Subject: 25-channel mobile afterloader for brachytherapy

Dear design office,

We equip small radiotherapy clinics and want our own mobile high-dose-rate brachytherapy afterloader, about 60 a year. Works cost should stay near €35,000 without the source, and tooling for the whole unit below €40,000.

Our supplier delivers the cobalt-60 source as a 0.9 x 5 mm capsule on a 0.9 mm steel cable. The clinics own 25 transfer tubes with M6 x 0.75 plugs, 1 kg in all. From port to applicator tip they measure up to 1,100 mm. The source must travel out or back within 5 s and stop within 1 mm of plan, and each path must be proved clear before it goes. Changing channel may take 5 s.

When stored, the source needs shielding worth at least 110 mm of lead in every direction. Our physicist will confirm the dose. The stop button or a mains failure must bring the source home within 5 s, never just cut power. Staff must also be able to do it by hand on a dead unit.

One nurse moves the unit, pushing with up to 250 N. It may be 700 mm wide, 850 mm deep and 1,250 mm high, and weigh 200 kg. The ports belong between 750 and 1,100 mm above the floor, beside the couch. Parked on a 10 degree slope, it must neither tip nor roll. Moving parts must not trap fingers, and the outside is wiped with disinfectant every day.

Mains (230 V, 300 W) and signals come through our 36 mm floor hose, whose panel socket has an M32 thread. Approval will be under IEC 60601-1 and IEC 60601-2-17.

Kind regards,
Head of product, clinic equipment

# The design

## What the shield and the tubes dictate

The shield is the heaviest part. The source's travel is the 1,100 mm of tube and applicator plus whatever path lies inside the unit. These two settle the layout.

A tungsten alloy safe of 200 x 180 mm, with its core, weighs 87 kg. A lead shield of equal worth grows by 18/11.3 = 1.59 in every direction, so it weighs 87 x 1.59² = 220 kg. That alone breaks the 200 kg limit, so tungsten's price has to be accepted and saved elsewhere.

| Choice | Taken | Alternative | Why it loses |
|---|---|---|---|
| Safe's height | at port level, 907 mm | low in the base, about 250 mm | adds some 650 mm of path, about 1.4 s more transit each way |
| Choosing a channel | plate with 25 ports moves before a fixed outlet | moving outlet | the source's own path would flex over 115 x 53 mm |
| | | ports on a rotating ring | the tubes wind round each other |
| Proving the path | second drive with an inactive cable | sensors only | they can't find a kink in an applicator |
| Covers | thermoformed | injection moulded | large moulds don't fit the tooling budget at 60 a year |

From the stored source to the port is about 250 mm. A stroke of 1,500 mm leaves about 1,250 mm beyond the port.

## Standing with 87 kg up high

Taking the other 93 kg at about 400 mm, the centre of mass lies near (87 x 907 + 93 x 400)/180 = 645 mm. I estimate it 190 mm ahead of the rear wheels' contact. A 10 degree slope moves its line by 645 x tan 10° = 114 mm, so the unit stands. Castors in wide front lobes and rear wheels 500 mm apart give similar room in the other directions.

On that slope the pull is 180 x 9.81 x sin 10° = 307 N. Two floor brakes by the rear wheels press with 350 N each, so alone their feet would need a friction of 0.44. With the front downhill and the castors trailing inward, only (1,739 x 215 - 307 x 645)/372 = 473 N could rest on them, and it would take 0.65. A wet floor may not give that, so two more such brakes stand between the castors, and their pedals come out through slots in the base cover. 26 mm behind the castors' contact, they press with 700 N and leave (1,739 x 215 - 307 x 645 - 700 x 26)/372 = 424 N to the rear pair, so 307/1,124 = 0.27 is enough that way round. With the rear downhill, (1,739 x 190 - 307 x 645 - 700 x 33)/379 = 288 N rest on the front pair, and it takes 307/988 = 0.31.

With the rear downhill, a rear wheel carries about 720 N, 90 mm from its axle block. The 20 mm C45 stub sees 65 N m / 782 mm³ = 83 MPa. A push of 250 N puts 24 N m into each 6 mm handle bracket, or 93 MPa across its screw holes. S355 steel takes that easily.

The column is two folded 3 mm channels between 8 mm flanges. It holds supply, drivers and controller, with the batteries at its foot.

## A stored source that no straight line can see

The source parks in the middle of a steep S (70 degrees, radius 30 mm) in a split core. The core cap's ribs fill the slots over the tubes, so the joint doesn't pass through the source. The dummy's tube is nearly straight. Both meet in a covered Y junction and leave through one outlet. Funnels and countersinks remove the steps on which a capsule could catch.

## Pushing a thin cable

Friction wheels slip and lose position. A grooved 115 mm drum with the cable's tail clamped in it doesn't. The cable lies at a radius of 57 mm, so the stroke is 4.2 turns.

- **Torque:** 14 N on the cable needs 14 x 0.057 = 0.8 N m. The driver limits the outward torque to 1.1 N m, which leaves some for friction. A NEMA 23 stepper gives 2 N m running, so it drives the drum directly, without a reducer's cost and backlash.
- **Speed:** 450 mm/s is 75 rpm, and the stroke takes 3.3 s.
- **Resolution:** a 1,000-line encoder gives 4,000 counts over 358 mm, or 0.09 mm each.
- **Holding the cable down:** a pushed cable wants to leave its groove, so a flat belt presses it in. A 40 N spring on a 30:45 lever puts 27 N into the belt, against 14 N in the cable.
- **Guiding:** a brass shoe follows the groove up and down and leads the cable into a PTFE hose to the safe.

The shaft runs in two 6001 bearings, and a bellows coupling takes up run-out.

## Three ways home

The stepper is the first. The second is a 24 V gearmotor on a 110:24 gear stage: 400 rpm becomes 520 mm/s, so the stroke takes 2.9 s. It gives 0.28 x 110/24 = 1.28 N m at the drum; after losses I expect about 15 N on the cable. It runs from mains or batteries through diodes, a fuse and contacts, until two park switches are pressed.

The third is a hand crank under a loose lid. A one-way bearing lets it wind the source only inward. A nut on the pinion's M8 stem counts the turns and blocks a dog on the spindle at each end of the stroke.

## Bringing 25 ports to one outlet

The plate rides on ball rails with Tr8x2 screws. Lifting plate, slide and tubes takes 2 x 9.81 x cos 25° = 18 N, against 90 N available. The screws' lead angle is 5.2 degrees, so they hold the port when power is cut. The longest move, 115 mm at 30 mm/s, takes 3.8 s. A light sensor in the outlet looks for the tube's plug before the source may leave.

## Pieces and how they are made

| Family | Material | Process and its demands |
|---|---|---|
| Head, column and base covers | ABS, 3 mm | thermoformed; draft and round corners |
| Wheel housings, blocks, crank well | PA12 | nylon powder printing; no tool |
| Base plate, deck, column | steel S235 | laser-cut, folded, welded |
| Safe brackets, cheeks, guide and junction lids | aluminium 6061-T6, stainless 304 | laser-cut flat, drilled and tapped |
| Carriage, lift block, beam, wire guide | aluminium 6061-T6 | milled in few set-ups |
| Shafts, rollers, sockets | stainless 303 | turned |
| Drums; source gear | acetal | turned; hobbed |
| Cable tubes | stainless 304, 1/8 inch | bent |

Safe and core are bought sintered to drawing. Motors, rails, bearings, wheels, brakes, supply, batteries and screen are stock.

## Leads, assembly and service

The hose enters at the rear of the column, 345 mm up, where mains terminals stay behind covers. Looms rise inside the column. Three leads to the moving carriage roll in a loop behind it.

The chassis, column and lower covers come first, while the unit is light. Then come the deck with the empty safe, the bench-built drives, the selector, the upper covers and, last, the column's rear cover. Each lower drum bearing is pressed onto the bare shaft first, so that no press force crosses its balls. Batteries and controller are reached from the rear. The source is loaded on site with the hood off.

## Check against the brief

| Target | Verdict |
|---|---|
| 25 channels, M6 x 0.75 plugs | met |
| 1,100 mm beyond the port | met, about 1,250 mm |
| Source out or back in 5 s | met at rated speed, 3.3 s plus acceleration |
| Within 1 mm | not shown; slack in the tubes adds to 0.09 mm, in the S alone up to 2.44 x (2.175 - 0.9) = 3.1 mm between push and pull. The controller must reach every stop by pulling, with this offset calibrated; then to be tested |
| Path proved clear | met by the dummy cable |
| Channel change in 5 s | met, 3.8 s plus acceleration |
| 110 mm of lead | to be tested; estimated at 79 mm of tungsten at the thinnest, about 125 mm of lead |
| Home after stop or mains failure | 2.9 s at rated speed; to be tested under load |
| Home by hand | met by the crank: 4.2 turns, and 80 N on its knob pull about 40 N on the cable |
| 700 x 850 x 1,250 mm | met, about 620 x 730 x 1,100 mm |
| 200 kg | met by estimate, 180 kg |
| Ports at 750 to 1,100 mm | met, 877 to 977 mm |
| 250 N push | met on level floors, where rolling takes a few per cent of 1,766 N; 93 MPa in the brackets, of 355. A 10 degree ramp would take over 307 N, so the clinics must name their steepest |
| 10 degrees, no tipping | met by estimate |
| 10 degrees, no rolling | to be tested; the floor must give a friction of 0.31 |
| No trapped fingers | met at the crank (contacts under its lid); not shown at the plate's bevelled side edges, where the 7.8 mm gap is 0.2 mm under a finger's 8 mm and a thermoformed lip varies by more, so the cover needs adjustable feet; missed beside the outer sockets, where at the ends of travel the window's sides come within about 4 mm and its lower edge within about 2 mm. The window must grow until a finger's 25 mm stay free all round the sockets, and the plate's top edge, which this bares, must be bevelled like its sides; how the backing then clears the lift slide has to be worked out |
| Daily wiping | to be tested with the clinics' disinfectants |
| 230 V, 300 W | open; the supply's 300 W are its output, so at full load it draws more. The controller must cap the load; input to be measured |
| Hose socket | met, M32 |
| IEC approval | to be tested |
| Cost and tooling | not costed; thermoformed and printed covers, direct drives and flat-cut plates serve them. Quotes must be held against €35,000 and €40,000 before release, the tungsten safe's first |

Some weak spots stay open. The high safe governs tipping. The dummy has only its stepper to bring it back, and on a dead unit would stay in the applicator, so its drum must get a crank too. In the lower rows the socket heads stand 0.8 mm apart, so plugs there are awkward to grip; the clinics must try it, and the pitch grow if they can't. The crank's lid has no lock, because it must open at once; yet the one-way bearing drags the crank round while the source goes out, so a lifted lid would bare a turning knob. Magnets in the lid's two tabs therefore hold two contacts under the hood closed, and each acts like the stop button when it opens: the source can then only come home, and the bearing carries the crank along so weakly that a finger stops it. The contacts lie on opposite sides, so one opens before a tilted lid gapes by more than 10 mm. A lid laid on askew keeps the source at home.

The model that follows still lacks the larger window with its bevelled plate, the head cover's adjustable feet and the dummy's crank, for which the touch screen above that drum must make way. I won't release it until all of these are in.

design.py (build123d, millimetres) builds the pieces and their assembly, and ends with product, the parts list, where each made piece names the folder of its shop programs. Its other words: bodies: what moves as one, the first standing still; joins: how the copies of a body hold; joints: a tree, each at 0 in the pose drawn; stops: copies that meet at the end of a range; couples: gears, screws, belts and cables; followers: pushed along until they touch; rolls: how it runs on the floor; springs: their two ends; cables: drawn only; order: each copy with the way it comes from, and how far; show: about six seconds of the product at work; along: threaded on before the wire is fixed; yearly: how many are made in a year; spec: the ratings, loads, sizes and flows of such a product; drives: what moves each axis; tools: tool points with their payload. Part 1 of 5:

FILE: design.py
"""Mobile HDR brachytherapy afterloader with 25 channels: two cable drives, a tungsten safe and a travelling port plate."""
from functools import cache
from math import acos, asin, atan2, cos, degrees, hypot, pi, radians, sin, sqrt, tan

from build123d import *


SIDES = (1, -1)
ON_FLOOR = (Align.CENTER, Align.CENTER, Align.MIN)
HANGING = (Align.CENTER, Align.CENTER, Align.MAX)

# ---------------------------------------------------------------- sizes of the covers
WALL = 3
GLUE = 0.1
SEAM_Y, SEAM_GAP = -40, 1  # between the front covers and those behind them
HEAD_Z, HEAD_TOP, HEAD_HALF = 682, 1079, 244  # at the seam
HEAD_EDGE_R, DRAFT = 10, 1
LEAN = 25
FACE = Plane((0, -290, 778), (1, 0, 0), (0, -cos(radians(LEAN)), sin(radians(LEAN))))  # x across, y up the face, z out of it
FACE_CROWN, CHIN_CROWN, TOP_CROWN = 2600, 1800, 4500
CHIN_LEAN, THROAT_LEAN, THROAT_AT = 25, 74, (0, -255, 706)
CHEEK = [(240, -277, 775), (194, -243, 709), (243, -70, 684)]  # three corners of the chamfered corner
BEZEL_HALF, BEZEL_LOW, BEZEL_SAG, BEZEL_TOP, BEZEL_RISE = 177, 56, 12, 321, 3
WINDOW_HALF, WINDOW_LOW, WINDOW_TOP, WINDOW_R, WINDOW_DEPTH = 130, 98, 234, 9, 10
SOCKET_AT, POCKET_W, POCKET_TOP = (26, -260, 734), 46, 755
STOP_AT, KEY_AT, PANEL_HOLE = (-79, -105), (0, -105), 22.3
HEAD_REAR, HOOD_END, REAR_R = 300, 268, 40
CONSOLE_Y, CONSOLE_SLOPE = 10, 12
SCREEN_AT, SCREEN_CUT, SCREEN_SCREWS = (-92, 178), (176, 116), (190, 90)  # on the console's slope
HATCH_AT, HATCH_D = (85, 194.2), 116  # over the source's drum
LID_TAB, CONTACT_R, CONTACT, MAGNET = (28, 16, 5.5), 73, (10, 20, 6), (8, 3)  # magnets in the crank lid's tabs hold two contacts under the hood closed
RIB_Y, RIB = (-70, -25), (450, 32, 10)  # behind the stop button, and under the hood's edge
VENTS, VENT_SIZE = [(x, z) for x in (-45, 45) for z in range(800, 880, 12)], (70, 5)
COLUMN_FOOT, COLUMN_TOP, FLARE_Z = 135, 681, 370
# Half sections of the column: x, y, corner radius, and how far x and y have flared at the top.
COLUMN_FRONT = [(0, -111, 1100, 0, -44), (128, -103, 16, 10, -44), (139, -66, 40, 36, -22), (160, SEAM_Y, 0, 83, 0)]
COLUMN_REAR = [(160, SEAM_Y, 0, 83, 0), (154, 255, 25, 82, 44)]
PAD_HALF, PAD_Z, PAD_Y, PAD_BEVEL = (97, 84), (436, 650), -132, 31
PLUGS, PLUG_Z, PLUG_SEAT = [(-29, 30), (24, 35)], 581, 1.2  # x and diameter; the seat's depth at their height
BASE_RIM, BASE_BAND, BASE_SEAM = 25, 43, 125
# Half outlines of the base cover: z, front y, lobe corner x and radius, waist x and y, rear y.
BASE_ROWS = [(BASE_BAND, -315, 352, 90, 180, 112, 322), (73, -296, 325, 74, 179, 100, 318), (103, -263, 287, 51, 178, 74, 311),
             (133, -212, 250, 32, 177, 34, 301), (163, -142, 211, 22, 176, -18, 288)]
BASE_TOP = [(-300, 90), (-130, 144), (50, 161)]  # y and z of its arched top
NOTCH_HALF, NOTCH_SPLAY = 146, 26
NOTCH_BACK = [(-259, 20), (-234, 79), (-170, 137)]  # y and z of its arched back
COLLAR_Z, COLLAR_RISE = 205, [(-106, 146), (-80, 168), (-62, 205)]
COLUMN_REAR_FOOT, COLUMN_PLAY = COLLAR_Z + SEAM_GAP, 1.5  # the rear cover comes off over the collar
AXLE_Y, WHEEL_D, WHEEL_W, WHEEL_X = 236, 170, 38, 250
AXLE_Z = WHEEL_D / 2
FENDER_X, FENDER_R = (150, 228), (87, 83)

# ---------------------------------------------------------------- sizes of the chassis
BASE_Z, BASE_T = 100, 15
FLOOR_Z = BASE_Z + BASE_T
BASE_OUTLINE = [(120, -165, 20), (175, -218, 20), (231, -218, 20), (171, -17, 40), (171, 184, 8), (226, 184, 8), (226, 222, 8), (160, 222, 8), (160, 292, 30)]
CASTOR_AT, CASTOR_D, CASTOR_TRAIL = (203, -195), 75, 26
AXLE_BLOCK_X, AXLE_BLOCK, AXLE_BOLT_Y, STUB_D = 137.5, (45, 60, 34), 21, 20
LOCK_AT, FRONT_LOCK_AT, LOCK_SCREWS, LOCK_STROKE = (194, 203), (80, -143), (48, 22), 18
INLET_X, INLET_Z, INLET_D, INLET_PLATE, INLET_OPENING = 55, 345, 32, (184, 56, 5), 48
HOSE_D, HOSE_PLUG = 36, 60
EARTH_STUDS, BASE_EARTH, DECK_EARTH, TOOTHED_T, LUG_T = (-21, -7, 7, 21), (-101, 190), (7, 266), 0.6, 1
FRONT_POST_AT, SIDE_POST_AT, FENDER_BOSSES = (30, -145), (172, -75), [(163, 150), (30, 279)]
COLUMN_HALF, COLUMN_Y, CHANNEL_T, CHANNEL_LIP, FLANGE_T = 124, (-78, 252), 3, 44, 8
COLUMN_MID, COLUMN_DEPTH = sum(COLUMN_Y) / 2, COLUMN_Y[1] - COLUMN_Y[0]
INLET_Y = COLUMN_Y[1] - CHANNEL_T
COLUMN_BOLTS = [(side * 137, y) for side in SIDES for y in (-60, 70, 175)]
LIP_X, BLOCK_Z, PANEL_SCREW_Z, REAR_SCREW_Z = 100, (190, 665), (258, 635), (225, 375)
COLUMN_NOTCH = (2 * COLUMN_HALF + 10, SEAM_Y - COLUMN_Y[0] + 15)
DECK_Z, DECK_T, DECK_HALF, DECK_Y = 740, 8, 230, (-170, 288)
DECK_TOP, CHANNEL_Z = DECK_Z + DECK_T, FLOOR_Z + FLANGE_T
CHANNEL_LENGTH = DECK_Z - FLANGE_T - CHANNEL_Z
FOOT_REACH, FOOT_RISE, FOOT_T = 19, 14, 6
FRONT_FEET_Y, HOOD_FEET_Y, REAR_FEET_X = (-140, -65), (-15, 215), 60
HANDLE_X, HANDLE_Z, HANDLE_D, HANDLE_REACH, HANDLE_R = 120, 940, 25, 115, 60
HANDLE_BRACKET_T, HANDLE_BRACKET_R, HANDLE_SCREWS = 6, 10, [(-14, -34), (14, -34)]

# ---------------------------------------------------------------- sizes of the electrics
BATTERY, BATTERY_Y, BATTERY_POLES, BATTERY_FRAME_T, STRAP_T = (151, 65, 98), 135, [(60, -20), (60, 20)], 6, 1.5
STRAP_SCREWS = [(0, BATTERY_Y + side * 80) for side in SIDES]
PANEL_T, PANEL_HALF, PANEL_Z = 6, 112, (222, 648)
PANEL = Plane((0, COLUMN_Y[0] + CHANNEL_T + PANEL_T, 0), (-1, 0, 0), (0, 1, 0))  # seen from the rear
SUPPLY, SUPPLY_Z, SUPPLY_SCREWS, SUPPLY_TERMINALS = (199, 105, 41), 325, (130, 116), [(72, -30), (-72, 30)]  # mains, 27.6 V
DRIVER, DRIVER_X, DRIVER_Z, DRIVER_SCREWS, DRIVER_TERMINALS = (34, 118, 75), (-72, -26, 26, 72), 582, 55, (-33, 0, 33)  # control, encoder, winding
GUARD, GUARD_Z, GUARD_SCREWS, GUARD_TERMINALS = (70, 36, 22), 242, 40, (-24, -12, 12, 24)  # plus and minus to the board, and from the batteries
LOOP_Z, LOOP_LEADS, CLAMP_Y, CLAMP_SCREWS = 778, [(-26, 5), (-14, 4), (-2, 3)], -74, (-38, 10)  # x and diameter of the three leads to the carriage
BOARD_T, SPACER_H = 1.6, 10
CONTROLLER, CONTROLLER_Z = (200, 120), 450
CONTROLLER_HOLES = [(x, y) for x in (-94, 0, 94) for y in (-54, 54)]
CONTROLLER_PLUGS = {"source": (-52, 43), "across": (-20, 43), "up": (20, 43), "dummy": (52, 43), "emergency": (-90, 30), "head": (92, 12), "screen": (92, -26),
                    "supply": (-54, -48), "battery": (-24, -48), "link": (56, -50), "angle switch": (-90, 4), "turn switch": (-90, -24)}
HEAD_BOARD, HEAD_BOARD_AT = (100, 120), (-172, 68)
HEAD_BOARD_HOLES = [(x, y) for x in (-44, 44) for y in (-54, 54)]
HEAD_PLUGS = {"stop": (-39, -38), "key": (-39, -19), "reference": (-39, 0), "camera": (-39, 19), "tube": (-39, 38),
              "across home": (-15, -50), "dummy park": (-15, 50), "up home": (7, -42), "probe": (26, -52), "trunk": (7, 4), "detector": (7, 40), "lid": (28, 22)}

# ---------------------------------------------------------------- sizes of the safe and the cable drives
WIRE_Z, WIRE_D, STROKE = 907, 0.9, 1500
SAFE_Y, SAFE_D, SAFE_LENGTH, NECK_D, NECK_LENGTH, SAFE_BOLT_CIRCLE = 28, 200, 180, 120, 15, 142
SAFE_FRONT, SAFE_REAR = SAFE_Y - SAFE_LENGTH / 2, SAFE_Y + SAFE_LENGTH / 2
CORE_D, CORE_STEP, CORE_SPLIT, RETAINER_T, RETAINER_CIRCLE = (66, 76), 72, 6, 3, 96
CORE_SCREWS = [(0, -24), (0, 24)]  # through the retainer into the half and the cap, so that they can't turn
SAFE_FOOT_X, DETECTOR_X = 70, -74
TUBE_D, TUBE_BORE, TUBE_SEAT, TUBE_MOUTH = 3.175, 2.175, 3.35, 2.9  # 1/8 inch stainless tube
# The source parks in the middle of a steep S, where every straight line from it meets the worth of 79 mm of tungsten. Both tubes leave the safe askew, toward the nozzle.
TUBE_R, TUBE_ANGLE, SKEW, SKEW_DEPTH, MERGE_X = 30, 70, 12, 8, 5
LINER_D, LINER_GRIP = 3, 10  # PTFE hose 3 x 2, from each guide shoe into the core
JUNCTION_LENGTH, JUNCTION_H, JUNCTION_HALF, JUNCTION_SCREWS, JUNCTION_LID_T = 78, 14, 14, [(-42, -5.4), (42, -5.4)], 6
JUNCTION_FLANGE = (49, 10)
JUNCTION_LID_SCREWS, REFERENCE_Y, CAMERA_Y, TUBE_GRIP, CHANNEL_W = [(x, y) for x in (-10, 10) for y in (-22, -73)], -42, -60, 8, 2
CHANNEL_FLOOR, FUNNEL_Y = 1.3, -14  # the channels lie deeper than the tubes' bores and start with a funnel, so that the capsule finds no step
EYES, LIGHT_TRAP = [(0, REFERENCE_Y), (-4, -15)], 1.5  # over the common channel, and over the dummy's branch
DRUM_X, DRUM_Y, DRUM_D, DRUM_W = 85, 200, 115, 25
GROOVE, GROOVE_PITCH, GROOVE_HALF, GROOVE_RELIEF = 1, 1.8, 5.6, 3
WIRE_R = DRUM_D / 2 - GROOVE + WIRE_D / 2
WIRE_X, DRUM_TURN = DRUM_X - DRUM_D / 2 + GROOVE / 2, degrees(STROKE / WIRE_R)
PARK_RISE = GROOVE_PITCH * DRUM_TURN / 720  # the parked cable leaves the drum this far above the tube
PLATE_Z, PLATE_T, PLATE_HALF, PLATE_Y = WIRE_Z - 32, 10, 195, (131, 270)  # top of the drive plate
PILLARS = [(side * 178, y) for side in SIDES for y in (145, 255)]
PILLAR_LENGTH = PLATE_Z - PLATE_T - DECK_TOP
HOUSING_D, HOUSING_LENGTH, HOUSING_PILOT, HOUSING_CIRCLE = 76, 74, 40, 56
MOTOR_Z, LOWER_BEARING = PLATE_Z - PLATE_T - HOUSING_LENGTH, 50
COUPLING_D, COUPLING_BORE, COUPLING_FLAT, COUPLING_HUB, COUPLING_Z = 25, 10, 4.5, 11, (13, 46)  # from the motor's face
COUPLING_SCREW_Z = (COUPLING_Z[0] + COUPLING_HUB / 2, COUPLING_Z[1] - COUPLING_HUB / 2)
NEMA23, NEMA23_LENGTH, NEMA23_HOLES, NEMA23_PILOT = 57, 112, 47.14, 38.1
SHAFT_D, SHAFT_FLAT, HUB_D, HUB_CIRCLE, HUB_TOP, HUB_SCREW_Z = 12, 5, 24, 38, 22, 17.5
MODULE, GEAR_TEETH, PINION_TEETH, GEAR_W, BACKLASH = 1, 110, 24, 8, 0.1
GEAR_Z = WIRE_Z - DRUM_W / 2 - 2 * GEAR_W
GEAR_CENTRES, PINION_ANGLE = MODULE * (GEAR_TEETH + PINION_TEETH) / 2, 135
PINION_AT = (DRUM_X + GEAR_CENTRES * cos(radians(PINION_ANGLE)), DRUM_Y + GEAR_CENTRES * sin(radians(PINION_ANGLE)))
EMERGENCY_PILOT, EMERGENCY_CIRCLE = 25, 35
# The pinion's stem is an M8 screw. Its nut counts the drum's turns, and at each end of the stroke its nose stands in the way of a dog on the crank's spindle.
# The dogs strike sideways, so no thread is drawn tight, and the drum comes off them freely.
PARK_Z, PARK_NUT_T, PARK_LEAD, PARK_POST, PARK_POST_X, PARK_PLAY = 56.5, 8, 1.25, (12, 12, 92), 26, 0.4
NOSE_LENGTH, NOSE_HALF, NOSE_R, DOG, DOG_ROOT, DOG_BITE = 27, 4, 1, (6, 40), 6.5, 1.2
SOURCE_RANGE = (-2, round(DRUM_TURN) + 5)  # from dog to dog; a degree is a millimetre of cable
PARK_RATIO = PARK_LEAD / 360 * GEAR_TEETH / PINION_TEETH  # 5.7 mm to a turn of the drum
PARK_RANGE = [round(PARK_RATIO * end, 2) for end in SOURCE_RANGE]
# The source is parked when two switches are pressed: one by the guide shoe, in the drum's last half turn, and one by a cam under the drum gear, within 3.3 mm of home.
SWITCH_THREAD, SWITCH_NECK, SWITCH_BODY, SWITCH_TRAVEL, SWITCH_PRESSED = (8, 1), 16, (14, 24), 2.2, (1, 1.4)
PLUNGER_D, PLUNGER_OUT, PLUNGER_CROWN = 5, 2.6, 4
CAM_AT, CAM_PIN, CAM_HEAD = (-47, 0), (4, 8), (7, 2.4)  # from the drum's axis; ISO 8746
BELT_W, BELT_T, ROLLER_D, ROLLER_W = 20, 2, 16, 23
ROLLER_RING, BELT_GAP = DRUM_D / 2 + BELT_T + ROLLER_D / 2 + 0.1, 60
# Rollers from the drum's centre, outward and rearward; the last rides on the tension lever.
ROLLERS = [(-ROLLER_RING, 0), (-ROLLER_RING, 58), (68, 58), (-ROLLER_RING * cos(radians(BELT_GAP)), -ROLLER_RING * sin(radians(BELT_GAP))), (68, -58)]
PIVOT_AT, PIVOT_D, LEVER_W, LEVER_T, LEVER_TAIL, LEVER_GAP, SEAT, SEAT_SCREW_Y = (68, -13), 8, 16, 10, 30, 4, (18, 32, 14), 10
LEVER_Z, LEVER_ARM = PLATE_Z + 1.6, PIVOT_AT[1] - ROLLERS[-1][1]
BELT_SPRING = dict(wire=1.1, outer=7, active_coils=10, free_length=26.5, fitted_length=20)  # 40 N: 27 N in the belt, against 14 N at most in a pushed cable
# The guide and its shoes are measured from the line between the drums' axes.
GUIDE_HALF, GUIDE_Y, GUIDE_WALL_Y, GUIDE_ROOM, GUIDE_LID_T, GUIDE_PIN = 25, (-48, -12), -31, 23, 6, (4, 35)
SHOE_X, SHOE_Y, SHOE_T, SHOE_GAP, SHOE_BORE, SHOE_SEAT, SHOE_SWITCH = (3, 33), (-29, -11), 14, 0.3, 1.6, 7, (14, -17)
SHOE_SLANT = (13, 7)  # off its corner, so that the bore keeps a wall toward the drum
SHOE_PINS, SHOE_HOLES = [(20, -24), (8, -24)], (4.04, 4.2)  # one pin guides, the other keeps the shoe from turning
TONGUE, SHOE_RISE = 0.7, PARK_RISE + 0.1  # the tongue rides in the empty groove, a little further up the helix than the cable
GUIDE_SCREWS = [(-14, -40), (14, -40)]
# The crank turns the drum inward through a freewheel, without slip: 80 N on its knob pull 40 N on the cable. Turned the other way, it runs idle.
SPINDLE_D, SPINDLE_RISE, FREEWHEEL, CRANK_D, CRANK_R = 36, 46, (12, 32, 10), 110, 32
CRANK_Z = WIRE_Z + HUB_TOP + SPINDLE_RISE

# ---------------------------------------------------------------- sizes of the selector, in the face's frame; depths count behind the face
OUTLET_U, ROW_PITCH, PORT_PITCH, TOP_PITCH = 171, 26.5, 12.8, 26.8
PORTS = [(10 - k * TOP_PITCH, OUTLET_U) for k in range(5)] + [(13.8 - k * PORT_PITCH, OUTLET_U - row * ROW_PITCH) for row in (1, 2) for k in range(10)]
PORT_PLATE_X, PORT_PLATE_U, PORT_DEPTH, PORT_T, PORT_THREAD, PLUG_THREAD = (-118, 75), (14, 235), 15, 5, (10, 1), (6, 0.75)
PORT_GAP, PORT_BEVEL, BEVEL_ANGLE = 0.8, 4, 30  # under 8 mm lie between the window's lip and the backing, and the plate's edges lift a finger or a tube out of the way
BACKING_HALF, BACKING_U, BACKING_DEPTH, BACKING_T, BACKING_SCREW_U = 145, (101, 262), PORT_DEPTH + PORT_T + PORT_GAP, 4, (122, 248)
ACROSS_RANGE, UP_RANGE = (-16, 103), (-2, 55)
LEAD, HOME_GAP = 2, 0.3  # both screws lock themselves (5.2 degrees), so the port stays before the nozzle when the drives are cut
CARRIAGE_X, CARRIAGE_HALF, CARRIAGE_U, CARRIAGE_DEPTH, CARRIAGE_T = -50, 55, (4, 99), 63, 8
LIFT_U, LIFT_H, LIFT_RAIL_X, LIFT_SCREW_DEPTH, LIFT_FIXINGS, LIFT_DOWELS = 29, 30, 40, 53, [(-21, -8), (21, -8)], [(-21, 8), (21, 8)]
MGN9 = dict(w=9, h=6.5, pitch=20, block=(29, 20), high=10, holes=(10, 15), thread=3, floor=3, length=95)
MGN12 = dict(w=12, h=8, pitch=25, block=(35, 27), high=13, holes=(15, 20), thread=3.5, floor=3.5, length=220)
BEAM_U, BEAM_H, BEAM_T, BEAM_RAIL_X, RUNNER_X, BEAM_SCREW_U = 50, 44, 10, -5, 18, 13
BEAM_DEPTH = CARRIAGE_DEPTH + CARRIAGE_T + MGN12["high"]
CHEEK_X, CHEEK_T, CHEEK_FEET = 135, 10, (-150, -115)
ACROSS_SCREW, NUT_BLOCK, NUT_BLOCK_SCREW_U, HOME_AT = (89, 92), (16, 20, 35), 5, (80, 67)
NEMA17, NEMA17_HOLES, NEMA17_PILOT, NEMA17_THREAD, NUT_D, NUT_HOLES = 42, 31, 22, 4.5, 10, 16
CARRIAGE_SUNK, LIFT_SUNK = 3, 5.5  # heads lie so deep that the screws stay 0.5 off the floors of the runners' threads
MOUNT_HALF, MOUNT_T, MOUNT_SCREW_X, MOUNT_SENSOR = 36, 8, 28, (28, -10)
STOP_PIN, DOWEL, DOWEL_X, OUTLET_R = (6, 24), (4, 24), 16, 50
NOZZLE_LENGTH, NOZZLE_D, NOZZLE_BLOCK, NOZZLE_SCREW_X = 20, 14, (42, 16), 17
TUBE_EYE_X, TUBE_EYE_ANGLE, TUBE_EYE_RANGE = -1.8, 35, 11  # a light sensor looks past the cable at the nose of the transfer tube's plug; an empty port sends nothing back

# ---------------------------------------------------------------- screws and their holes
PITCH = {3: 0.5, 4: 0.7, 5: 0.8, 6: 1, 8: 1.25, 10: 1.5, 12: 1.75}
CLEARANCE = {3: 3.4, 4: 4.5, 5: 5.5, 6: 6.6, 8: 9, 10: 11}
COUNTERBORE = {3: 6.5, 4: 8, 5: 10}
PRESS = 0.02  # by this the seats of bearings and dowels are tight
DOWEL_HOLE, STOP_PIN_HOLE = DOWEL[0] - PRESS, STOP_PIN[0] - PRESS
FINE = 0.5  # pitch of the M5 sensors and the M12 camera
UP, DOWN, FORWARD, REARWARD, RIGHT, LEFT = (0, 0, 1), (0, 0, -1), (0, -1, 0), (0, 1, 0), (1, 0, 0), (-1, 0, 0)
HERE, OVER = [Location()], Rot(0, 180, 0)


def facing(normal, points):
    """Places at these points whose z axis looks along normal."""
    return [Plane(Vector(point), z_dir=normal).location for point in points]


def at_height(z, points, normal=UP):
    return facing(normal, [(x, y, z) for x, y in points])


def within(frames, places):
    """Each of the places in each of the frames."""
    return [frame * place for frame in frames for place in places]


def corners_of(width, height, x=0, y=0):
    return [(x + i * width / 2, y + j * height / 2) for i in SIDES for j in SIDES]


def round_about(diameter, count, start=0, x=0, y=0):
    return [(x + diameter / 2 * cos(a), y + diameter / 2 * sin(a)) for a in (radians(start + 360 * k / count) for k in range(count))]


def pair(x, y):
    return [(x, y), (-x, y)]


def by_drum(side, a, b):
    """The point a outward and b rearward of a drum's axis; side 1 is the source's, -1 the dummy's."""
    return side * (DRUM_X + a), DRUM_Y + b


def drilled(places, diameter, depth):
    with Locations(*places):
        Cylinder(diameter / 2, depth, align=HANGING, mode=Mode.SUBTRACT)


def tapped(places, size, depth, pitch=None):
    """Blind threads, drilled three pitches deeper."""
    pitch = pitch or PITCH[size]
    drilled(places, size, depth)
    drilled(places, round(size - pitch, 1), depth + 3 * pitch)


def counterbored(places, size, depth, sunk=None):
    drilled(places, CLEARANCE[size], depth)
    drilled(places, COUNTERBORE[size], sunk or size + 0.4)


def countersunk(places, size, depth):
    drilled(places, CLEARANCE[size], depth)
    with Locations(*places):
        Cone(size / 2, 1.12 * size, 0.62 * size, align=HANGING, mode=Mode.SUBTRACT)


def contour(steps, edge, way=1):
    """Points (radius, z) along steps (diameter, from, to), with a chamfer on each free corner; way is -1 in a bore."""
    points = []
    for k, (diameter, start, end) in enumerate(steps):
        r = diameter / 2
        for z, other, lead in ((start, k - 1, 1), (end, k + 1, -1)):
            rise = way * (r - steps[other][0] / 2) if 0 <= other < len(steps) else 9
            groove = 0 < other < len(steps) - 1 and way * (steps[other - lead][0] - steps[other][0]) > 0
            points += [(r - way * edge, z), (r, z + lead * edge)][::lead] if edge and rise > 2 * edge and not groove else [(r, z)]
    return points


def turned(steps, bores=(), edge=0.5, lead_in=0):
    """A round piece along z: steps (diameter, from, to) outside, and bores that run through it."""
    inside = contour(bores, lead_in, -1) if bores else [(0, steps[0][1]), (0, steps[-1][2])]
    with BuildPart(mode=Mode.PRIVATE) as piece:
        with BuildSketch(Plane.XZ):
            Polygon(*contour(steps, edge), *inside[::-1], align=None)
        revolve(axis=Axis.Z)
    return piece.part


def slab(x, y, z, mode=Mode.ADD):
    """A box between these limits."""
    with Locations((x[0], y[0], z[0])):
        Box(x[1] - x[0], y[1] - y[0], z[1] - z[0], align=Align.MIN, mode=mode)


def hexagon(across_flats, low, high, mode=Mode.ADD):
    with BuildSketch(Plane.XY.offset(low), mode=Mode.PRIVATE) as flats:
        RegularPolygon(across_flats / 2, 6, major_radius=False)
    extrude(flats.sketch, high - low, mode=mode)


def strip(points, thickness, radius):
    """The section of a bent strip: points follow one face, and the metal lies to their left."""
    ways = [(Vector(b) - Vector(a)).normalized() for a, b in zip(points, points[1:])]
    near, far = [], []
    for k, point in enumerate(points):
        a, b = ways[max(k - 1, 0)], ways[min(k, len(ways) - 1)]
        turn, left = a.cross(b).Z, Vector(-(a + b).Y, (a + b).X) / (1 + a.dot(b))
        other = Vector(point) + left * thickness
        near.append((*point, turn and radius + thickness * (turn > 0)))
        far.append((other.X, other.Y, turn and radius + thickness * (turn < 0)))
    return outline(near + far[::-1])


# ---------------------------------------------------------------- outer bodies; inset is 0 for the outside and WALL for the inside
def slope(angle):
    return tan(radians(angle))


def behind(point, normal, depth):
    """The plane that lies depth behind a face with this outward normal."""
    return Plane(point, z_dir=normal).offset(-depth)


def crown(plane, radius, depth):
    """A cylinder that touches the plane from behind along its y axis, less depth."""
    with BuildPart(mode=Mode.PRIVATE) as roll:
        with Locations(plane.location * Pos(0, 0, -radius) * Rot(90, 0, 0) * Rot(0, 0, -90)):
            Cylinder(radius - depth, 1600)
    return roll.part


def leaning(point, angle):
    """A plane through point that faces forward and is tipped up by angle."""
    return Plane(point, (1, 0, 0), (0, -cos(radians(angle)), sin(radians(angle))))


def head_side(side, way):
    """The head's side wall; way is -1 before the seam and 1 behind it."""
    normal = Vector(side, way * slope(DRAFT), slope(DRAFT))
    return Plane((side * HEAD_HALF, SEAM_Y, HEAD_Z), Vector(0, 0, 1).cross(normal), normal)


def head_top(way):
    return leaning((0, SEAM_Y, HEAD_TOP), 90 + way * DRAFT)


CONSOLE = leaning((0, CONSOLE_Y, HEAD_TOP - 2), 90 + CONSOLE_SLOPE)
PLUG_FACE = leaning((0, PAD_Y + PLUG_SEAT, PLUG_Z), -3)
HEAD_BACK = leaning((0, HEAD_REAR, HEAD_Z), 180 - DRAFT)


def tapered(plane, corners, radius, taper, height, inset):
    """A pad on plane whose sides lean in by taper and lie inset deeper. corners: the right half, from the middle of its arched lower edge."""
    low, (x0, y0), (x1, y1) = corners
    with BuildPart(mode=Mode.PRIVATE) as pad:
        for z in (0, height):
            with BuildSketch(plane.offset(z)) as section:
                with BuildLine():
                    ThreePointArc((-x0, y0), low, (x0, y0))
                    Polyline((x0, y0), (x1, y1), (-x1, y1), (-x0, y0))
                make_face()
                fillet(section.vertices(), radius)
                if z or inset:
                    offset(amount=-z * slope(taper) - inset / cos(radians(taper)))
        loft(ruled=True)
    return pad.part


def window_outline(y, grow):
    """Middle height, width and height of the window's recess at y: its walls draw toward the front."""
    low, top = FACE.from_local_coords((0, WINDOW_LOW, BEZEL_RISE)), FACE.from_local_coords((0, WINDOW_TOP, BEZEL_RISE))
    z0, z1 = low.Z + (y - low.Y) * slope(2) - grow, top.Z - (y - top.Y) * slope(4) + grow
    return (z0 + z1) / 2, 2 * (WINDOW_HALF - (y - low.Y) * slope(2) + grow), z1 - z0


def across(y):
    """A sketch plane square to y, with x across and y up."""
    return Plane.XZ.offset(-y)


@cache
def head_front_body(inset):
    r = HEAD_EDGE_R
    with BuildPart() as head:
        with Locations((0, -150, 880)):
            Box(600, 400, 500)
        for plane, radius in ((FACE, FACE_CROWN), (leaning(FACE.origin, -CHIN_LEAN), CHIN_CROWN), (head_top(-1), TOP_CROWN)):
            add(crown(plane, radius, r), mode=Mode.INTERSECT)
        for plane in (leaning(THROAT_AT, -THROAT_LEAN), leaning((0, SEAM_Y, HEAD_Z), DRAFT - 90)):
            split(bisect_by=plane.offset(-r), keep=Keep.BOTTOM)
        for side in SIDES:
            a, b, c = (Vector(side * x, y, z) for x, y, z in CHEEK)
            split(bisect_by=head_side(side, -1).offset(-r), keep=Keep.BOTTOM)
            split(bisect_by=behind(a, (b - a).cross(c - a) * side, r), keep=Keep.BOTTOM)
        offset(amount=r - inset, kind=Kind.ARC)
        # Raised bezel round the window, with a channel from the window's brow to the top
        shift, sunk = inset * sqrt(2), 14
        half, low, top = BEZEL_HALF + sunk - 6, BEZEL_LOW - sunk + 2, BEZEL_TOP + sunk - 2
        with BuildPart() as bezel:
            add(tapered(FACE.offset(-sunk), [(0, low), (half, low + BEZEL_SAG), (half + 2, top)], 25, 45, sunk + 4, inset))
            add(crown(FACE, FACE_CROWN, inset - BEZEL_RISE), mode=Mode.INTERSECT)
            for z, cut in ((-10, -7), (10, 13)):
                with BuildSketch(FACE.offset(z)), Locations((0, WINDOW_TOP + 115)):
                    RectangleRounded(2 * (WINDOW_HALF - 2 + cut + shift), 200 + 2 * (cut + shift), 8 + cut + shift)
            loft(ruled=True, mode=Mode.SUBTRACT)
            fillet(bezel.faces().sort_by(Axis(FACE.origin, FACE.z_dir))[-1].edges(), WALL + 2 - inset)
        # Window recess
        with BuildPart(mode=Mode.PRIVATE) as recess:
            for y in (-280, -150):
                z, width, height = window_outline(y, inset)
                with BuildSketch(across(y)), Locations((0, z)):
                    RectangleRounded(width, height, WINDOW_R + inset)
            loft(ruled=True)
            split(bisect_by=FACE.offset(-WINDOW_DEPTH - inset), keep=Keep.TOP)
            fillet(recess.faces().filter_by(FACE)[0].edges(), 1.5 + inset)
        add(recess.part, mode=Mode.SUBTRACT)
        fillet(rim(head.edges(Select.NEW)), WALL + 2 - inset)
        # Pocket of the probe socket; its floor runs out on the chin
        with BuildPart(mode=Mode.SUBTRACT) as pocket:
            with BuildSketch(across(SOCKET_AT[1] + inset)), Locations((SOCKET_AT[0], POCKET_TOP - 40)):
                RectangleRounded(POCKET_W + 2 * inset, 80 + 2 * inset, 7 + inset)
            extrude(amount=45, taper=-3)
            fillet(pocket.edges().group_by(Axis.Y)[-1], 2.5 + inset)
        fillet(rim(head.edges(Select.NEW)), WALL + 2 - inset)
    return head.part


def rim(edges):
    """The longest closed run of these edges."""
    return max(Wire.combine(edges), key=lambda wire: wire.length).edges()


@cache
def head_rear_body(inset):
    r = HEAD_EDGE_R
    with BuildPart() as head:
        with Locations((0, 130, 870)):
            Box(600, 460, 500)
        add(crown(head_top(1), TOP_CROWN, r), mode=Mode.INTERSECT)
        for plane in (head_side(1, 1), head_side(-1, 1), HEAD_BACK):
            split(bisect_by=plane.offset(-r), keep=Keep.BOTTOM)
        fillet([e for e in head.edges() if e.center().Y > HOOD_END - 20 and e.bounding_box().size.Z > 300], REAR_R - r)
        split(bisect_by=CONSOLE.offset(-r), keep=Keep.BOTTOM)
        offset(amount=r - inset, kind=Kind.ARC)
    return head.part


def thinned(rows, wall):
    """Rows (z, corners) of a lofted body, moved in by wall square to its sloping sides. Corners (x, y, radius) run anticlockwise."""
    result = []
    for k, (z, corners) in enumerate(rows):
        (z0, below), (z1, above) = rows[max(k - 1, 0)], rows[min(k + 1, len(rows) - 1)]
        moved = []
        for j, (x, y, radius) in enumerate(corners):
            here, drift = Vector(x, y), (Vector(above[j][:2]) - Vector(below[j][:2])) / (z1 - z0)
            a = (here - Vector(corners[j - 1][:2])).normalized()
            b = (Vector(corners[(j + 1) % len(corners)][:2]) - here).normalized()
            ta, tb = (wall * hypot(1, drift.cross(way).Z) for way in (a, b))
            turn = a.cross(b).Z
            here += (b * ta - a * tb) / turn
            moved.append((here.X, here.Y, radius and radius - (ta + tb) / 2 * (1 if turn > 0 else -1)))
        result.append((z, moved))
    return result


def grown(corners, amount):
    return thinned([(z, corners) for z in (0, 1)], -amount)[0][1]


def outline(corners):
    """A face through corners (x, y, radius)."""
    with BuildSketch(mode=Mode.PRIVATE) as face:
        with BuildLine():
            ends = []
            for j, (x, y, radius) in enumerate(corners):
                here = Vector(x, y)
                a, b = ((Vector(corners[k % len(corners)][:2]) - here).normalized() for k in (j - 1, j + 1))
                half = radians(a.get_angle(b)) / 2
                ends.append((here + a * (radius / tan(half)), here + (a + b).normalized() * (radius / sin(half) - radius), here + b * (radius / tan(half))))
            for j, points in enumerate(ends):
                if (points[0] - ends[j - 1][2]).length > 1e-6:
                    Line(ends[j - 1][2], points[0])
                if corners[j][2]:
                    ThreePointArc(*points)
        make_face()
    return face.sketch


def both_sides(half):
    return [*half, *((-x, y, r) for x, y, r in half[::-1] if x)]


def lofted(rows, inset, ruled=False, knee=False):
    """knee: an upright wall goes on below the first row."""
    sections = thinned(rows, inset)
    if knee:
        sections[0] = rows[0][0] - inset * slope(16), grown(rows[0][1], -inset)
    with BuildPart(mode=Mode.PRIVATE) as body:
        for z, corners in sections:
            with BuildSketch(Plane.XY.offset(z)):
                add(outline(corners))
        loft(ruled=ruled)
    return body.part


def column_section(half, z):
    flare = max(0, (z - FLARE_Z) / (COLUMN_TOP - FLARE_Z)) ** 3
    return [(x + dx * flare, y + dy * flare, r) for x, y, r, dx, dy in half]


def run_on(before, end, length):
    """The point length beyond end, on the line from before."""
    point = Vector(end[:2]) + (Vector(end[:2]) - Vector(before[:2])).normalized() * length
    return point.X, point.Y, 0


COLUMN_LEVELS = range(FLARE_Z - 264, COLUMN_TOP + 30, 33)


@cache
def column_front_body(inset):
    rows = []
    for z in COLUMN_LEVELS:
        half = column_section(COLUMN_FRONT, z)
        rows.append((z, both_sides([*half[:-1], run_on(*half[-2:], 30)])))
    with BuildPart() as column:
        add(lofted(rows, inset))
        # Shield-shaped pad, which runs out where the column leans forward
        (wide, narrow), (low, top), depth = PAD_HALF, PAD_Z, 32
        with BuildPart() as pad:
            add(tapered(across(PAD_Y + depth), [(0, low - 8), (narrow + 4, low + 8), (wide + 8, top + 20)], 32, PAD_BEVEL, depth - inset, inset))
            split(bisect_by=leaning((0, PAD_Y, low + 75), -11).offset(-inset), keep=Keep.BOTTOM)
            fillet([e for e in pad.edges() if e.bounding_box().max.Y < PAD_Y + depth - 12], 7 - inset)
        # Flat seat of the two plugs
        with BuildPart(mode=Mode.SUBTRACT) as seat:
            add(tapered(PLUG_FACE.offset(-inset), [(0, -31), (49, -26), (56, 27)], 10, -60, 8, -inset * (1 - sin(radians(60)))))
            fillet(seat.faces().sort_by(Axis.Y)[-1].edges(), 3 + inset)
    return column.part


@cache
def column_rear_body(inset):
    rows = []
    for z in COLUMN_LEVELS:
        seam, corner = column_section(COLUMN_REAR, z)
        rows.append((z, both_sides([run_on(corner, seam, 30), (*corner[:2], corner[2] + (REAR_R - corner[2]) * (corner[1] - COLUMN_REAR[1][1]) / COLUMN_REAR[1][4])])))
    return lofted(rows, inset)


def arched(points, inset, far):
    """The side view of all that lies under an arc, which runs on level to y = far."""
    with BuildSketch(mode=Mode.PRIVATE) as view:
        with BuildLine():
            ThreePointArc(*points)
            Polyline(points[2], (far, points[2][1]), (far, -20), (points[0][0], -20), points[0])
        make_face()
        if inset:
            offset(amount=-inset, kind=Kind.INTERSECTION)
    return view.sketch


def column_outline(play):
    """The column's foot in plan, play larger all round; its sides run straight past the base cover's seam."""
    front, corner, _, wing = (row[:3] for row in COLUMN_FRONT)
    rear = COLUMN_REAR[1]
    half = [(0, front[1], 1000), (corner[0] + 1, corner[1], 16), (wing[0] + 1, wing[1] - 6, 8), (wing[0] + 1, BASE_SEAM + 10, 200), (rear[0], rear[1], rear[2])]
    return grown(both_sides(half), play)


@cache
def base_body(inset):
    rows = [(z, both_sides([(lobe, front, r), (waist, y, 120), (waist - 3, rear, 45)])) for z, front, lobe, r, waist, y, rear in BASE_ROWS]
    with BuildPart() as base:
        add(lofted(rows, inset, knee=True))
        band = base.faces().sort_by(Axis.Z)[0]
        extrude(band, amount=BASE_BAND - BASE_RIM + 10, dir=(0, 0, -1), taper=-2)
        with BuildSketch(Plane.YZ):
            add(arched(BASE_TOP, inset, 400))
            Polygon((-340, -20), (-290, -20), (-290, 85), (-340, 85), align=None)
        extrude(amount=400, both=True, mode=Mode.INTERSECT)
        fillet([e for e in base.edges(Select.NEW) if e.center().Z > 100 and not (e.geom_type == GeomType.LINE and abs(e.center().X) < 1 and e.center().Y < 200)], 7 - inset)
        # Notch between the two lobes
        with BuildPart(mode=Mode.PRIVATE) as notch:
            with BuildSketch(Plane.YZ):
                with BuildLine():
                    ThreePointArc(*NOTCH_BACK)
                    Polyline(NOTCH_BACK[2], (-120, 170), (-340, 170), (-340, 0), (NOTCH_BACK[0][0] - 3, 0), NOTCH_BACK[0])
                make_face()
                if inset:
                    offset(amount=inset, kind=Kind.INTERSECTION)
            extrude(amount=200, both=True)
            for side in SIDES:
                split(bisect_by=behind((side * NOTCH_HALF, BASE_ROWS[0][1], BASE_BAND), (side, slope(NOTCH_SPLAY), -slope(9)), -inset), keep=Keep.BOTTOM)
        add(notch.part, mode=Mode.SUBTRACT)
        fillet([e for e in base.edges(Select.NEW) if e.bounding_box().max.Z > BASE_RIM], WALL + 3 - inset)
        # Collar that rises round the column's foot
        with BuildPart() as collar:
            add(lofted([(120, column_outline(9.5)), (COLLAR_Z + 10, column_outline(7.5))], inset, ruled=True))
            with BuildSketch(Plane.YZ):
                with BuildLine():
                    ThreePointArc(*COLLAR_RISE)
                    Polyline(COLLAR_RISE[2], (400, COLLAR_Z), (400, 100), (-140, 100), (-140, 130), COLLAR_RISE[0])
                make_face()
                if inset:
                    offset(amount=-inset, kind=Kind.INTERSECTION)
            extrude(amount=400, both=True, mode=Mode.INTERSECT)
            fillet([e for e in collar.edges() if e.bounding_box().min.Z > 125], WALL + 2 - inset)
    return base.part


def shell(body, low, high):
    """The wall of a body, within the box from low to high."""
    with BuildPart(mode=Mode.PRIVATE) as cover:
        add(body(0))
        with Locations(Vector(low)):
            Box(*(Vector(high) - Vector(low)), align=Align.MIN, mode=Mode.INTERSECT)
        add(body(WALL), mode=Mode.SUBTRACT)
    return cover.part


# ---------------------------------------------------------------- covers: thermoformed ABS, and printed fittings
def on_top(x, y):
    """A place on the crowned top of the head's front."""
    return head_top(-1).location * Pos(0, y - SEAM_Y, -TOP_CROWN) * Rot(0, degrees(x / TOP_CROWN), 0) * Pos(0, 0, TOP_CROWN)


def foot_on(wall, x, y):
    """Where a cover foot stands on the deck: its y axis points at the wall, and it touches the wall's inside nearest to x, y."""
    normal = Vector(wall.z_dir.X, wall.z_dir.Y).normalized()
    point = Vector(x, y, DECK_TOP)
    point -= normal * (wall.offset(-WALL).to_local_coords(point).Z / normal.dot(wall.z_dir))
    return Plane(point, normal.cross(Vector(UP)), UP).location


FRONT_FEET = [foot_on(head_side(side, -1), side * HEAD_HALF, y) for side in SIDES for y in FRONT_FEET_Y]
HOOD_FEET = [foot_on(head_side(side, 1), side * HEAD_HALF, y) for side in SIDES for y in HOOD_FEET_Y]
REAR_FEET = [foot_on(HEAD_BACK, side * REAR_FEET_X, HEAD_REAR) for side in SIDES]
FEET = FRONT_FEET + REAR_FEET + HOOD_FEET
FOOT_INSERT = Rot(DRAFT, 0, 0) * Pos(0, 0, FOOT_RISE) * Rot(-90, 0, 0)
HOOD_SCREWS = within(HOOD_FEET, [FOOT_INSERT * Pos(0, 0, WALL)])
PANEL_HOLES = [on_top(*STOP_AT), on_top(*KEY_AT), *facing(FORWARD, [SOCKET_AT])]
REAR_SCREWS = facing(REARWARD, [(side * LIP_X, COLUMN_REAR[1][1], z) for side in SIDES for z in REAR_SCREW_Z])
INLET_OPENINGS = facing(REARWARD, [(side * INLET_X, COLUMN_REAR[1][1], INLET_Z) for side in SIDES])
PLUG_PLACES = [PLUG_FACE.location * Pos(x, 0, 0) for x, _ in PLUGS]


def window_opening(y):
    z, width, height = window_outline(-212, -1)
    with BuildSketch(across(y), mode=Mode.PRIVATE) as opening, Locations((0, z)):
        RectangleRounded(width, height, WINDOW_R)
    return opening.sketch


def column_notch():
    with BuildSketch(Plane.XY.offset(HEAD_Z - 2), mode=Mode.PRIVATE) as notch, Locations((0, SEAM_Y - COLUMN_NOTCH[1] / 2 + 10)):
        RectangleRounded(*COLUMN_NOTCH, 7)
    return notch.sketch


def console_openings():
    with BuildSketch(CONSOLE.offset(1), mode=Mode.PRIVATE) as openings:
        with Locations(SCREEN_AT):
            RectangleRounded(*SCREEN_CUT, 7)
        with Locations(HATCH_AT):
            Circle(HATCH_D / 2)
    return openings.sketch


@cache
def make_head_front():
    with BuildPart() as cover:
        add(shell(head_front_body, (-300, -400, 600), (300, SEAM_Y, 1200)))
        extrude(window_opening(-150), 130, mode=Mode.SUBTRACT)
        drilled(within(PANEL_HOLES, [Pos(0, 0, 1)]), PANEL_HOLE, WALL + 2)
        extrude(column_notch(), 12, mode=Mode.SUBTRACT)
    return cover.part


@cache
def make_hood():
    with BuildPart() as cover:
        add(shell(head_rear_body, (-300, SEAM_Y + SEAM_GAP, HEAD_Z), (300, HOOD_END, 1200)))
        extrude(console_openings(), -WALL - 2, mode=Mode.SUBTRACT)
        drilled(within([CONSOLE.location], at_height(1, corners_of(*SCREEN_SCREWS, *SCREEN_AT))), CLEARANCE[3], WALL + 2)
        drilled(within(HOOD_SCREWS, [Pos(0, 0, 1)]), CLEARANCE[4], WALL + 2)
    return cover.part


@cache
def make_head_rear():
    with BuildPart() as cover:
        add(shell(head_rear_body, (-300, HOOD_END + SEAM_GAP, HEAD_Z), (300, 400, 1200)))
        with BuildSketch(across(HEAD_REAR + 1)):
            with Locations(*VENTS):
                SlotOverall(*VENT_SIZE)
            with Locations(*pair(HANDLE_X, HANDLE_Z)):
                Circle(HANDLE_D / 2 + 1)
        extrude(amount=15, mode=Mode.SUBTRACT)
    return cover.part


@cache
def make_column_front():
    with BuildPart() as cover:
        add(shell(column_front_body, (-300, -300, COLUMN_FOOT), (300, SEAM_Y, COLUMN_TOP)))
        for place, (_, diameter) in zip(PLUG_PLACES, PLUGS):
            drilled([place * Pos(0, 0, 1)], diameter, WALL + 2)
    return cover.part


@cache
def make_column_rear():
    with BuildPart() as cover:
        add(shell(column_rear_body, (-300, SEAM_Y + SEAM_GAP, COLUMN_REAR_FOOT), (300, 400, COLUMN_TOP)))
        drilled(within(REAR_SCREWS, [Pos(0, 0, 1)]), CLEARANCE[5], WALL + 2)
        drilled(within(INLET_OPENINGS, [Pos(0, 0, 1)]), INLET_OPENING, WALL + 2)
    return cover.part


def column_opening():
    with BuildSketch(Plane.XY.offset(COLUMN_FOOT - 10), mode=Mode.PRIVATE) as opening:
        add(outline(column_outline(COLUMN_PLAY)))
    return opening.sketch


@cache
def make_base_cover():
    with BuildPart() as cover:
        add(shell(base_body, (-400, -400, BASE_RIM), (400, BASE_SEAM, 300)))
        with BuildSketch(across(-230)), Locations(*pair(FRONT_LOCK_AT[0], 0)):  # ways out for the front pedals
            RectangleRounded(26, 86, 5)
        extrude(amount=45, mode=Mode.SUBTRACT)
        extrude(column_opening(), 100, mode=Mode.SUBTRACT)
    return cover.part


def fender(inset):
    """The drum between the base and a rear wheel; it is open toward the wheel."""
    with BuildPart(mode=Mode.PRIVATE) as drum:
        with Locations(*facing(RIGHT, [(FENDER_X[0] + inset, AXLE_Y, AXLE_Z)])):
            Cone(FENDER_R[0] - inset, FENDER_R[1] - inset, FENDER_X[1] - FENDER_X[0], align=ON_FLOOR)
    return drum.part


@cache
def make_right_wheel_housing():
    with BuildPart() as housing:
        add([base_body(0), fender(0)])
        slab((SEAM_GAP / 2, 300), (BASE_SEAM + SEAM_GAP, 400), (BASE_RIM, 300), Mode.INTERSECT)
        outside = housing.part
        add([base_body(WALL), fender(WALL)], mode=Mode.SUBTRACT)
        extrude(column_opening(), 100, mode=Mode.SUBTRACT)
        with BuildPart():  # bosses
            with Locations(*at_height(FLOOR_Z, FENDER_BOSSES)):
                Cylinder(7, 60, align=ON_FLOOR)
            add(outside.moved(Pos(0, 0, -1)), mode=Mode.INTERSECT)
        drilled(at_height(FLOOR_Z, FENDER_BOSSES, DOWN), 6, 14)
        with BuildSketch(across(340)), Locations((LOCK_AT[0], 0)):  # way out for the pedal
            RectangleRounded(26, 86, 5)
        extrude(amount=60, mode=Mode.SUBTRACT)
    return housing.part


@cache
def make_left_wheel_housing():
    with BuildPart() as housing:
        mirror(make_right_wheel_housing(), about=Plane.YZ)
    return housing.part


def plug(diameter):
    """A flush blanking plug; its flange is bonded behind the cover."""
    with BuildPart() as cap:
        add(turned([(diameter + 8, -WALL - 2, -WALL), (diameter - 1, -WALL, 0)], edge=0.4))
    return cap.part


@cache
def make_small_plug():
    return plug(PLUGS[0][1])


@cache
def make_large_plug():
    return plug(PLUGS[1][1])


@cache
def make_crank_lid():
    with BuildPart() as lid:
        add(turned([(HATCH_D - 0.8, -5, 0), (HATCH_D + 12, 0, 2.5)], edge=0.8))
        drilled(at_height(-5, [(0, 0)], DOWN), HATCH_D - 6, 5)
        with BuildSketch():
            RectangleRounded(56, 34, 10)
        extrude(amount=-12)
        with BuildSketch(), Locations(*pair(CONTACT_R, 0)):  # two tabs for the magnets
            RectangleRounded(*LID_TAB[:2], 3)
        extrude(amount=LID_TAB[2])
        drilled(at_height(0, pair(CONTACT_R, 0), DOWN), MAGNET[0] + GLUE, MAGNET[1] + 2 * GLUE)
        with BuildSketch(Plane.XY.offset(2.5)), Locations((-14, 0), (14, 0)):  # two finger wells
            RectangleRounded(22, 28, 7)
        extrude(amount=-12, mode=Mode.SUBTRACT)
    return lid.part


@cache
def make_crank_well():
    """It hangs under the hatch and closes round the crank wheel, so that no finger reaches the drive."""
    underside = CONSOLE.offset(-WALL - GLUE)
    with BuildPart() as well:
        with Locations((DRUM_X, DRUM_Y, CRANK_Z)):
            Cylinder(CRANK_D / 2 + 6.5, 90, align=ON_FLOOR)
        split(bisect_by=underside, keep=Keep.BOTTOM)
        with BuildSketch(underside), Locations(HATCH_AT):
            Circle(HATCH_D / 2 + 8)
        extrude(amount=-WALL)
        drilled(at_height(CRANK_Z + 90, [(DRUM_X, DRUM_Y)]), CRANK_D + 8, 90)
    return well.part


@cache
def make_top_rib():
    """Its arched edge is bonded under the head's crowned top."""
    length, height, thickness = RIB
    with BuildPart() as rib:
        with BuildSketch():
            with Locations((0, -height / 2)):
                RectangleRounded(length, height, 4)
            with Locations((0, WALL + GLUE - TOP_CROWN)):
                Circle(TOP_CROWN - WALL - GLUE, mode=Mode.INTERSECT)
        extrude(amount=thickness / 2, both=True)
    return rib.part


@cache
def make_cover_foot():
    with BuildPart() as foot:
        with BuildSketch(Plane.YZ):
            Polygon((0, 0), (-24 * slope(DRAFT), 24), (-11, 24), (-11, FOOT_T), (-27, FOOT_T), (-27, 0), align=None)
        extrude(amount=18, both=True)
        fillet(foot.edges().filter_by(Axis.Z).group_by(Axis.Y)[0], 2)
        drilled(at_height(FOOT_T, [(0, -FOOT_REACH)]), CLEARANCE[4], FOOT_T)
        drilled([FOOT_INSERT], 5, 12)
    return foot.part


def column_block(z):
    """A bar that is bonded into the column's front cover and screwed to the column's lips."""
    with BuildPart() as block:
        slab((-LIP_X - 10, LIP_X + 10), (-200, COLUMN_Y[0]), (z - 12, z + 12))
        add(column_front_body(WALL).moved(Pos(0, GLUE, 0)), mode=Mode.INTERSECT)
        depth = block.part.bounding_box().size.Y - 22
        with BuildSketch(Plane.XY.offset(z)), Locations(*pair(44, COLUMN_Y[0] - 5 - depth / 2)):
            RectangleRounded(82, depth, 2)
        extrude(amount=13, both=True, mode=Mode.SUBTRACT)
        drilled(facing(REARWARD, [(side * LIP_X, COLUMN_Y[0], z) for side in SIDES]), 6, 13)
    return block.part


@cache
def make_lower_column_block():
    return column_block(BLOCK_Z[0])


@cache
def make_upper_column_block():
    return column_block(BLOCK_Z[1])

def cover_post(y):
    """A post that is bonded under the base cover's arched top."""
    with BuildPart() as post:
        with BuildSketch(Plane.YZ), Locations((-y, -FLOOR_Z - GLUE)):
            add(arched(BASE_TOP, WALL, 400))
        extrude(amount=20, both=True)
        Cylinder(10, 60, align=ON_FLOOR, mode=Mode.INTERSECT)
        drilled(at_height(0, [(0, 0)], DOWN), 6, 14)
    return post.part


@cache
def make_front_cover_post():
    return cover_post(FRONT_POST_AT[1])


@cache
def make_side_cover_post():
    return cover_post(SIDE_POST_AT[1])


# ---------------------------------------------------------------- chassis
AXLE_BOLTS = [(side * AXLE_BLOCK_X, AXLE_Y + way * AXLE_BOLT_Y) for side in SIDES for way in SIDES]
LOCK_FIXINGS = [point for at in pair(*LOCK_AT) + pair(*FRONT_LOCK_AT) for point in corners_of(*LOCK_SCREWS, *at)]
COVER_FIXINGS = [point for at in (FRONT_POST_AT, SIDE_POST_AT, *FENDER_BOSSES) for point in pair(*at)]
SAFE_FEET = [point for side in SIDES for point in pair(SAFE_FOOT_X, SAFE_Y + side * (SAFE_LENGTH - NECK_LENGTH) / 2)]
CHEEK_FIXINGS = [point for y in CHEEK_FEET for point in pair(CHEEK_X + CHEEK_T / 2, y)]
HANDLE_FIXINGS = [(side * HANDLE_X + x, DECK_Y[1] + y) for side in SIDES for x, y in HANDLE_SCREWS]
FOOT_FIXINGS = [tuple((foot * Pos(0, -FOOT_REACH, 0)).position)[:2] for foot in FEET]
CLAMP_FIXINGS = [(x, CLAMP_Y) for x in CLAMP_SCREWS]
HEAD_BOARD_FIXINGS = [(HEAD_BOARD_AT[0] + x, HEAD_BOARD_AT[1] + y) for x, y in HEAD_BOARD_HOLES]


@cache
def make_base_plate():
    with BuildPart() as plate:
        with BuildSketch():
            add(outline(both_sides(BASE_OUTLINE)))
        extrude(amount=BASE_T)
        for points, diameter in ((pair(*CASTOR_AT), 12), (AXLE_BOLTS, 8), (LOCK_FIXINGS, 6), (STRAP_SCREWS + [BASE_EARTH], 5), (COLUMN_BOLTS, CLEARANCE[8]), (COVER_FIXINGS, CLEARANCE[5])):
            drilled(at_height(BASE_T, points), diameter, BASE_T)
    return plate.part


@cache
def make_axle_block():
    width, length, height = AXLE_BLOCK
    top = BASE_Z - AXLE_Z
    with BuildPart() as block:
        with BuildSketch(Plane.YZ), Locations((0, top - height / 2)):
            Rectangle(length, height)
        extrude(amount=width / 2, both=True)
        drilled(facing(RIGHT, [(width / 2, 0, 0)]), STUB_D, width)
        drilled(at_height(top, [(0, -AXLE_BOLT_Y), (0, AXLE_BOLT_Y)]), CLEARANCE[8], height)
        drilled(at_height(top - height, [(0, 0)], DOWN), 8, height - top)
    return block.part


STUB_SHOULDER = AXLE_BLOCK_X + AXLE_BLOCK[0] / 2
HUB_W = 32
STUB_JOURNAL = WHEEL_X - HUB_W / 2 - STUB_SHOULDER
STUB_STEPS = [(STUB_D - 0.03, 1 - AXLE_BLOCK[0], 0), (25, 0, STUB_JOURNAL - 2), (19.5, STUB_JOURNAL - 2, STUB_JOURNAL), (15, STUB_JOURNAL, STUB_JOURNAL + HUB_W)]


@cache
def make_stub_axle():  # its journal takes two 6002 bearings
    with BuildPart() as axle:
        add(turned(STUB_STEPS))
        tapped(at_height(STUB_JOURNAL + HUB_W, [(0, 0)]), 10, 19)
    return axle.part


CHANNEL_BEND = [(COLUMN_HALF - lip, side * COLUMN_DEPTH / 2) for lip, side in ((CHANNEL_LIP, -1), (0, -1), (0, 1), (CHANNEL_LIP, 1))]


@cache
def make_column_channel():
    with BuildPart() as channel:
        extrude(strip(CHANNEL_BEND, CHANNEL_T, CHANNEL_T), CHANNEL_LENGTH, dir=UP)
        drilled(facing(REARWARD, [(LIP_X, COLUMN_DEPTH / 2, z - CHANNEL_Z) for z in BLOCK_Z + PANEL_SCREW_Z + REAR_SCREW_Z]), 6.4, COLUMN_DEPTH)  # takes an M5 screw or clinch nut
    return channel.part


@cache
def make_column_flange():
    with BuildPart() as flange:
        with BuildSketch(), Locations((0, COLUMN_MID)):
            RectangleRounded(2 * COLUMN_HALF + 52, COLUMN_DEPTH + 20, 12)
            RectangleRounded(2 * COLUMN_HALF - 16, COLUMN_DEPTH - 16, 4, mode=Mode.SUBTRACT)
        extrude(amount=FLANGE_T)
        drilled(at_height(FLANGE_T, COLUMN_BOLTS), 8, FLANGE_T)
    return flange.part


@cache
def make_deck():
    with BuildPart() as deck:
        with BuildSketch():
            add(outline(both_sides([(DECK_HALF, DECK_Y[0], 12), (DECK_HALF, DECK_Y[1], 35)])))
            for x, y, width, length in ((0, 28, 200, 120), (0, DRUM_Y + 4, 240, 80), (0, -122, 220, 56), (180, 62, 50, 110)):  # for looms and motors, and to save weight
                with Locations((x, y)):
                    RectangleRounded(width, length, 10, mode=Mode.SUBTRACT)
        extrude(amount=DECK_T)
        for points, diameter in ((COLUMN_BOLTS + SAFE_FEET, CLEARANCE[8]), (PILLARS + CHEEK_FIXINGS, CLEARANCE[6]), (HANDLE_FIXINGS, 6), ([DECK_EARTH], 5),
                                 (FOOT_FIXINGS + CLAMP_FIXINGS, 4), (HEAD_BOARD_FIXINGS, 3)):
            drilled(at_height(DECK_T, points), diameter, DECK_T)
    return deck.part


HANDLE_BEND = [(-48, 0), (0, 0), (0, HANDLE_Z - DECK_TOP + 18)]
HANDLE_PATH = [(HANDLE_X, 0, 0), (HANDLE_X, HANDLE_REACH, 0), (-HANDLE_X, HANDLE_REACH, 0), (-HANDLE_X, 0, 0)]
STRAP_HALF, STRAP_H = BATTERY[1] + 2, BATTERY[2] - BATTERY_FRAME_T
STRAP_BEND = [(-STRAP_HALF - 23, 0), (-STRAP_HALF, 0), (-STRAP_HALF, STRAP_H), (STRAP_HALF, STRAP_H), (STRAP_HALF, 0), (STRAP_HALF + 23, 0)]


@cache
def make_inlet_bracket():
    """Welded behind the column's rear lips, it keeps all mains terminals inside the closed column, and carries the earth studs."""
    width, height, thickness = INLET_PLATE
    with BuildPart() as bracket:
        with BuildSketch():
            RectangleRounded(width, height, 3)
        extrude(amount=-thickness)
        drilled(at_height(0, pair(INLET_X, 0)), INLET_D + 0.4, thickness)
        drilled(at_height(0, [(x, 0) for x in EARTH_STUDS]), 5, thickness)
    return bracket.part


@cache
def make_handle_bracket():
    t = HANDLE_BRACKET_T
    with BuildPart() as bracket:
        extrude(Plane.YZ * strip(HANDLE_BEND, t, HANDLE_BRACKET_R), 28, both=True)
        drilled(at_height(t, HANDLE_SCREWS), CLEARANCE[6], t)
        drilled(facing(REARWARD, [(0, 0, HANDLE_Z - DECK_TOP)]), CLEARANCE[10], t)
    return bracket.part


@cache
def make_battery_strap():
    with BuildPart() as strap:
        extrude(Plane.YZ * strip(STRAP_BEND, STRAP_T, STRAP_T), 20, both=True)
        drilled(at_height(STRAP_T, [(x, y - BATTERY_Y) for x, y in STRAP_SCREWS]), CLEARANCE[5], STRAP_T)
    return strap.part


@cache
def make_battery_frame():
    with BuildPart() as frame:
        with BuildSketch():
            RectangleRounded(BATTERY[0] + 21, 2 * STRAP_HALF + 46, 8)
            Rectangle(BATTERY[0] + 1, 2 * BATTERY[1] + 1, mode=Mode.SUBTRACT)
        extrude(amount=BATTERY_FRAME_T)
        drilled(at_height(BATTERY_FRAME_T, [(x, y - BATTERY_Y) for x, y in STRAP_SCREWS]), CLEARANCE[5], BATTERY_FRAME_T)
    return frame.part
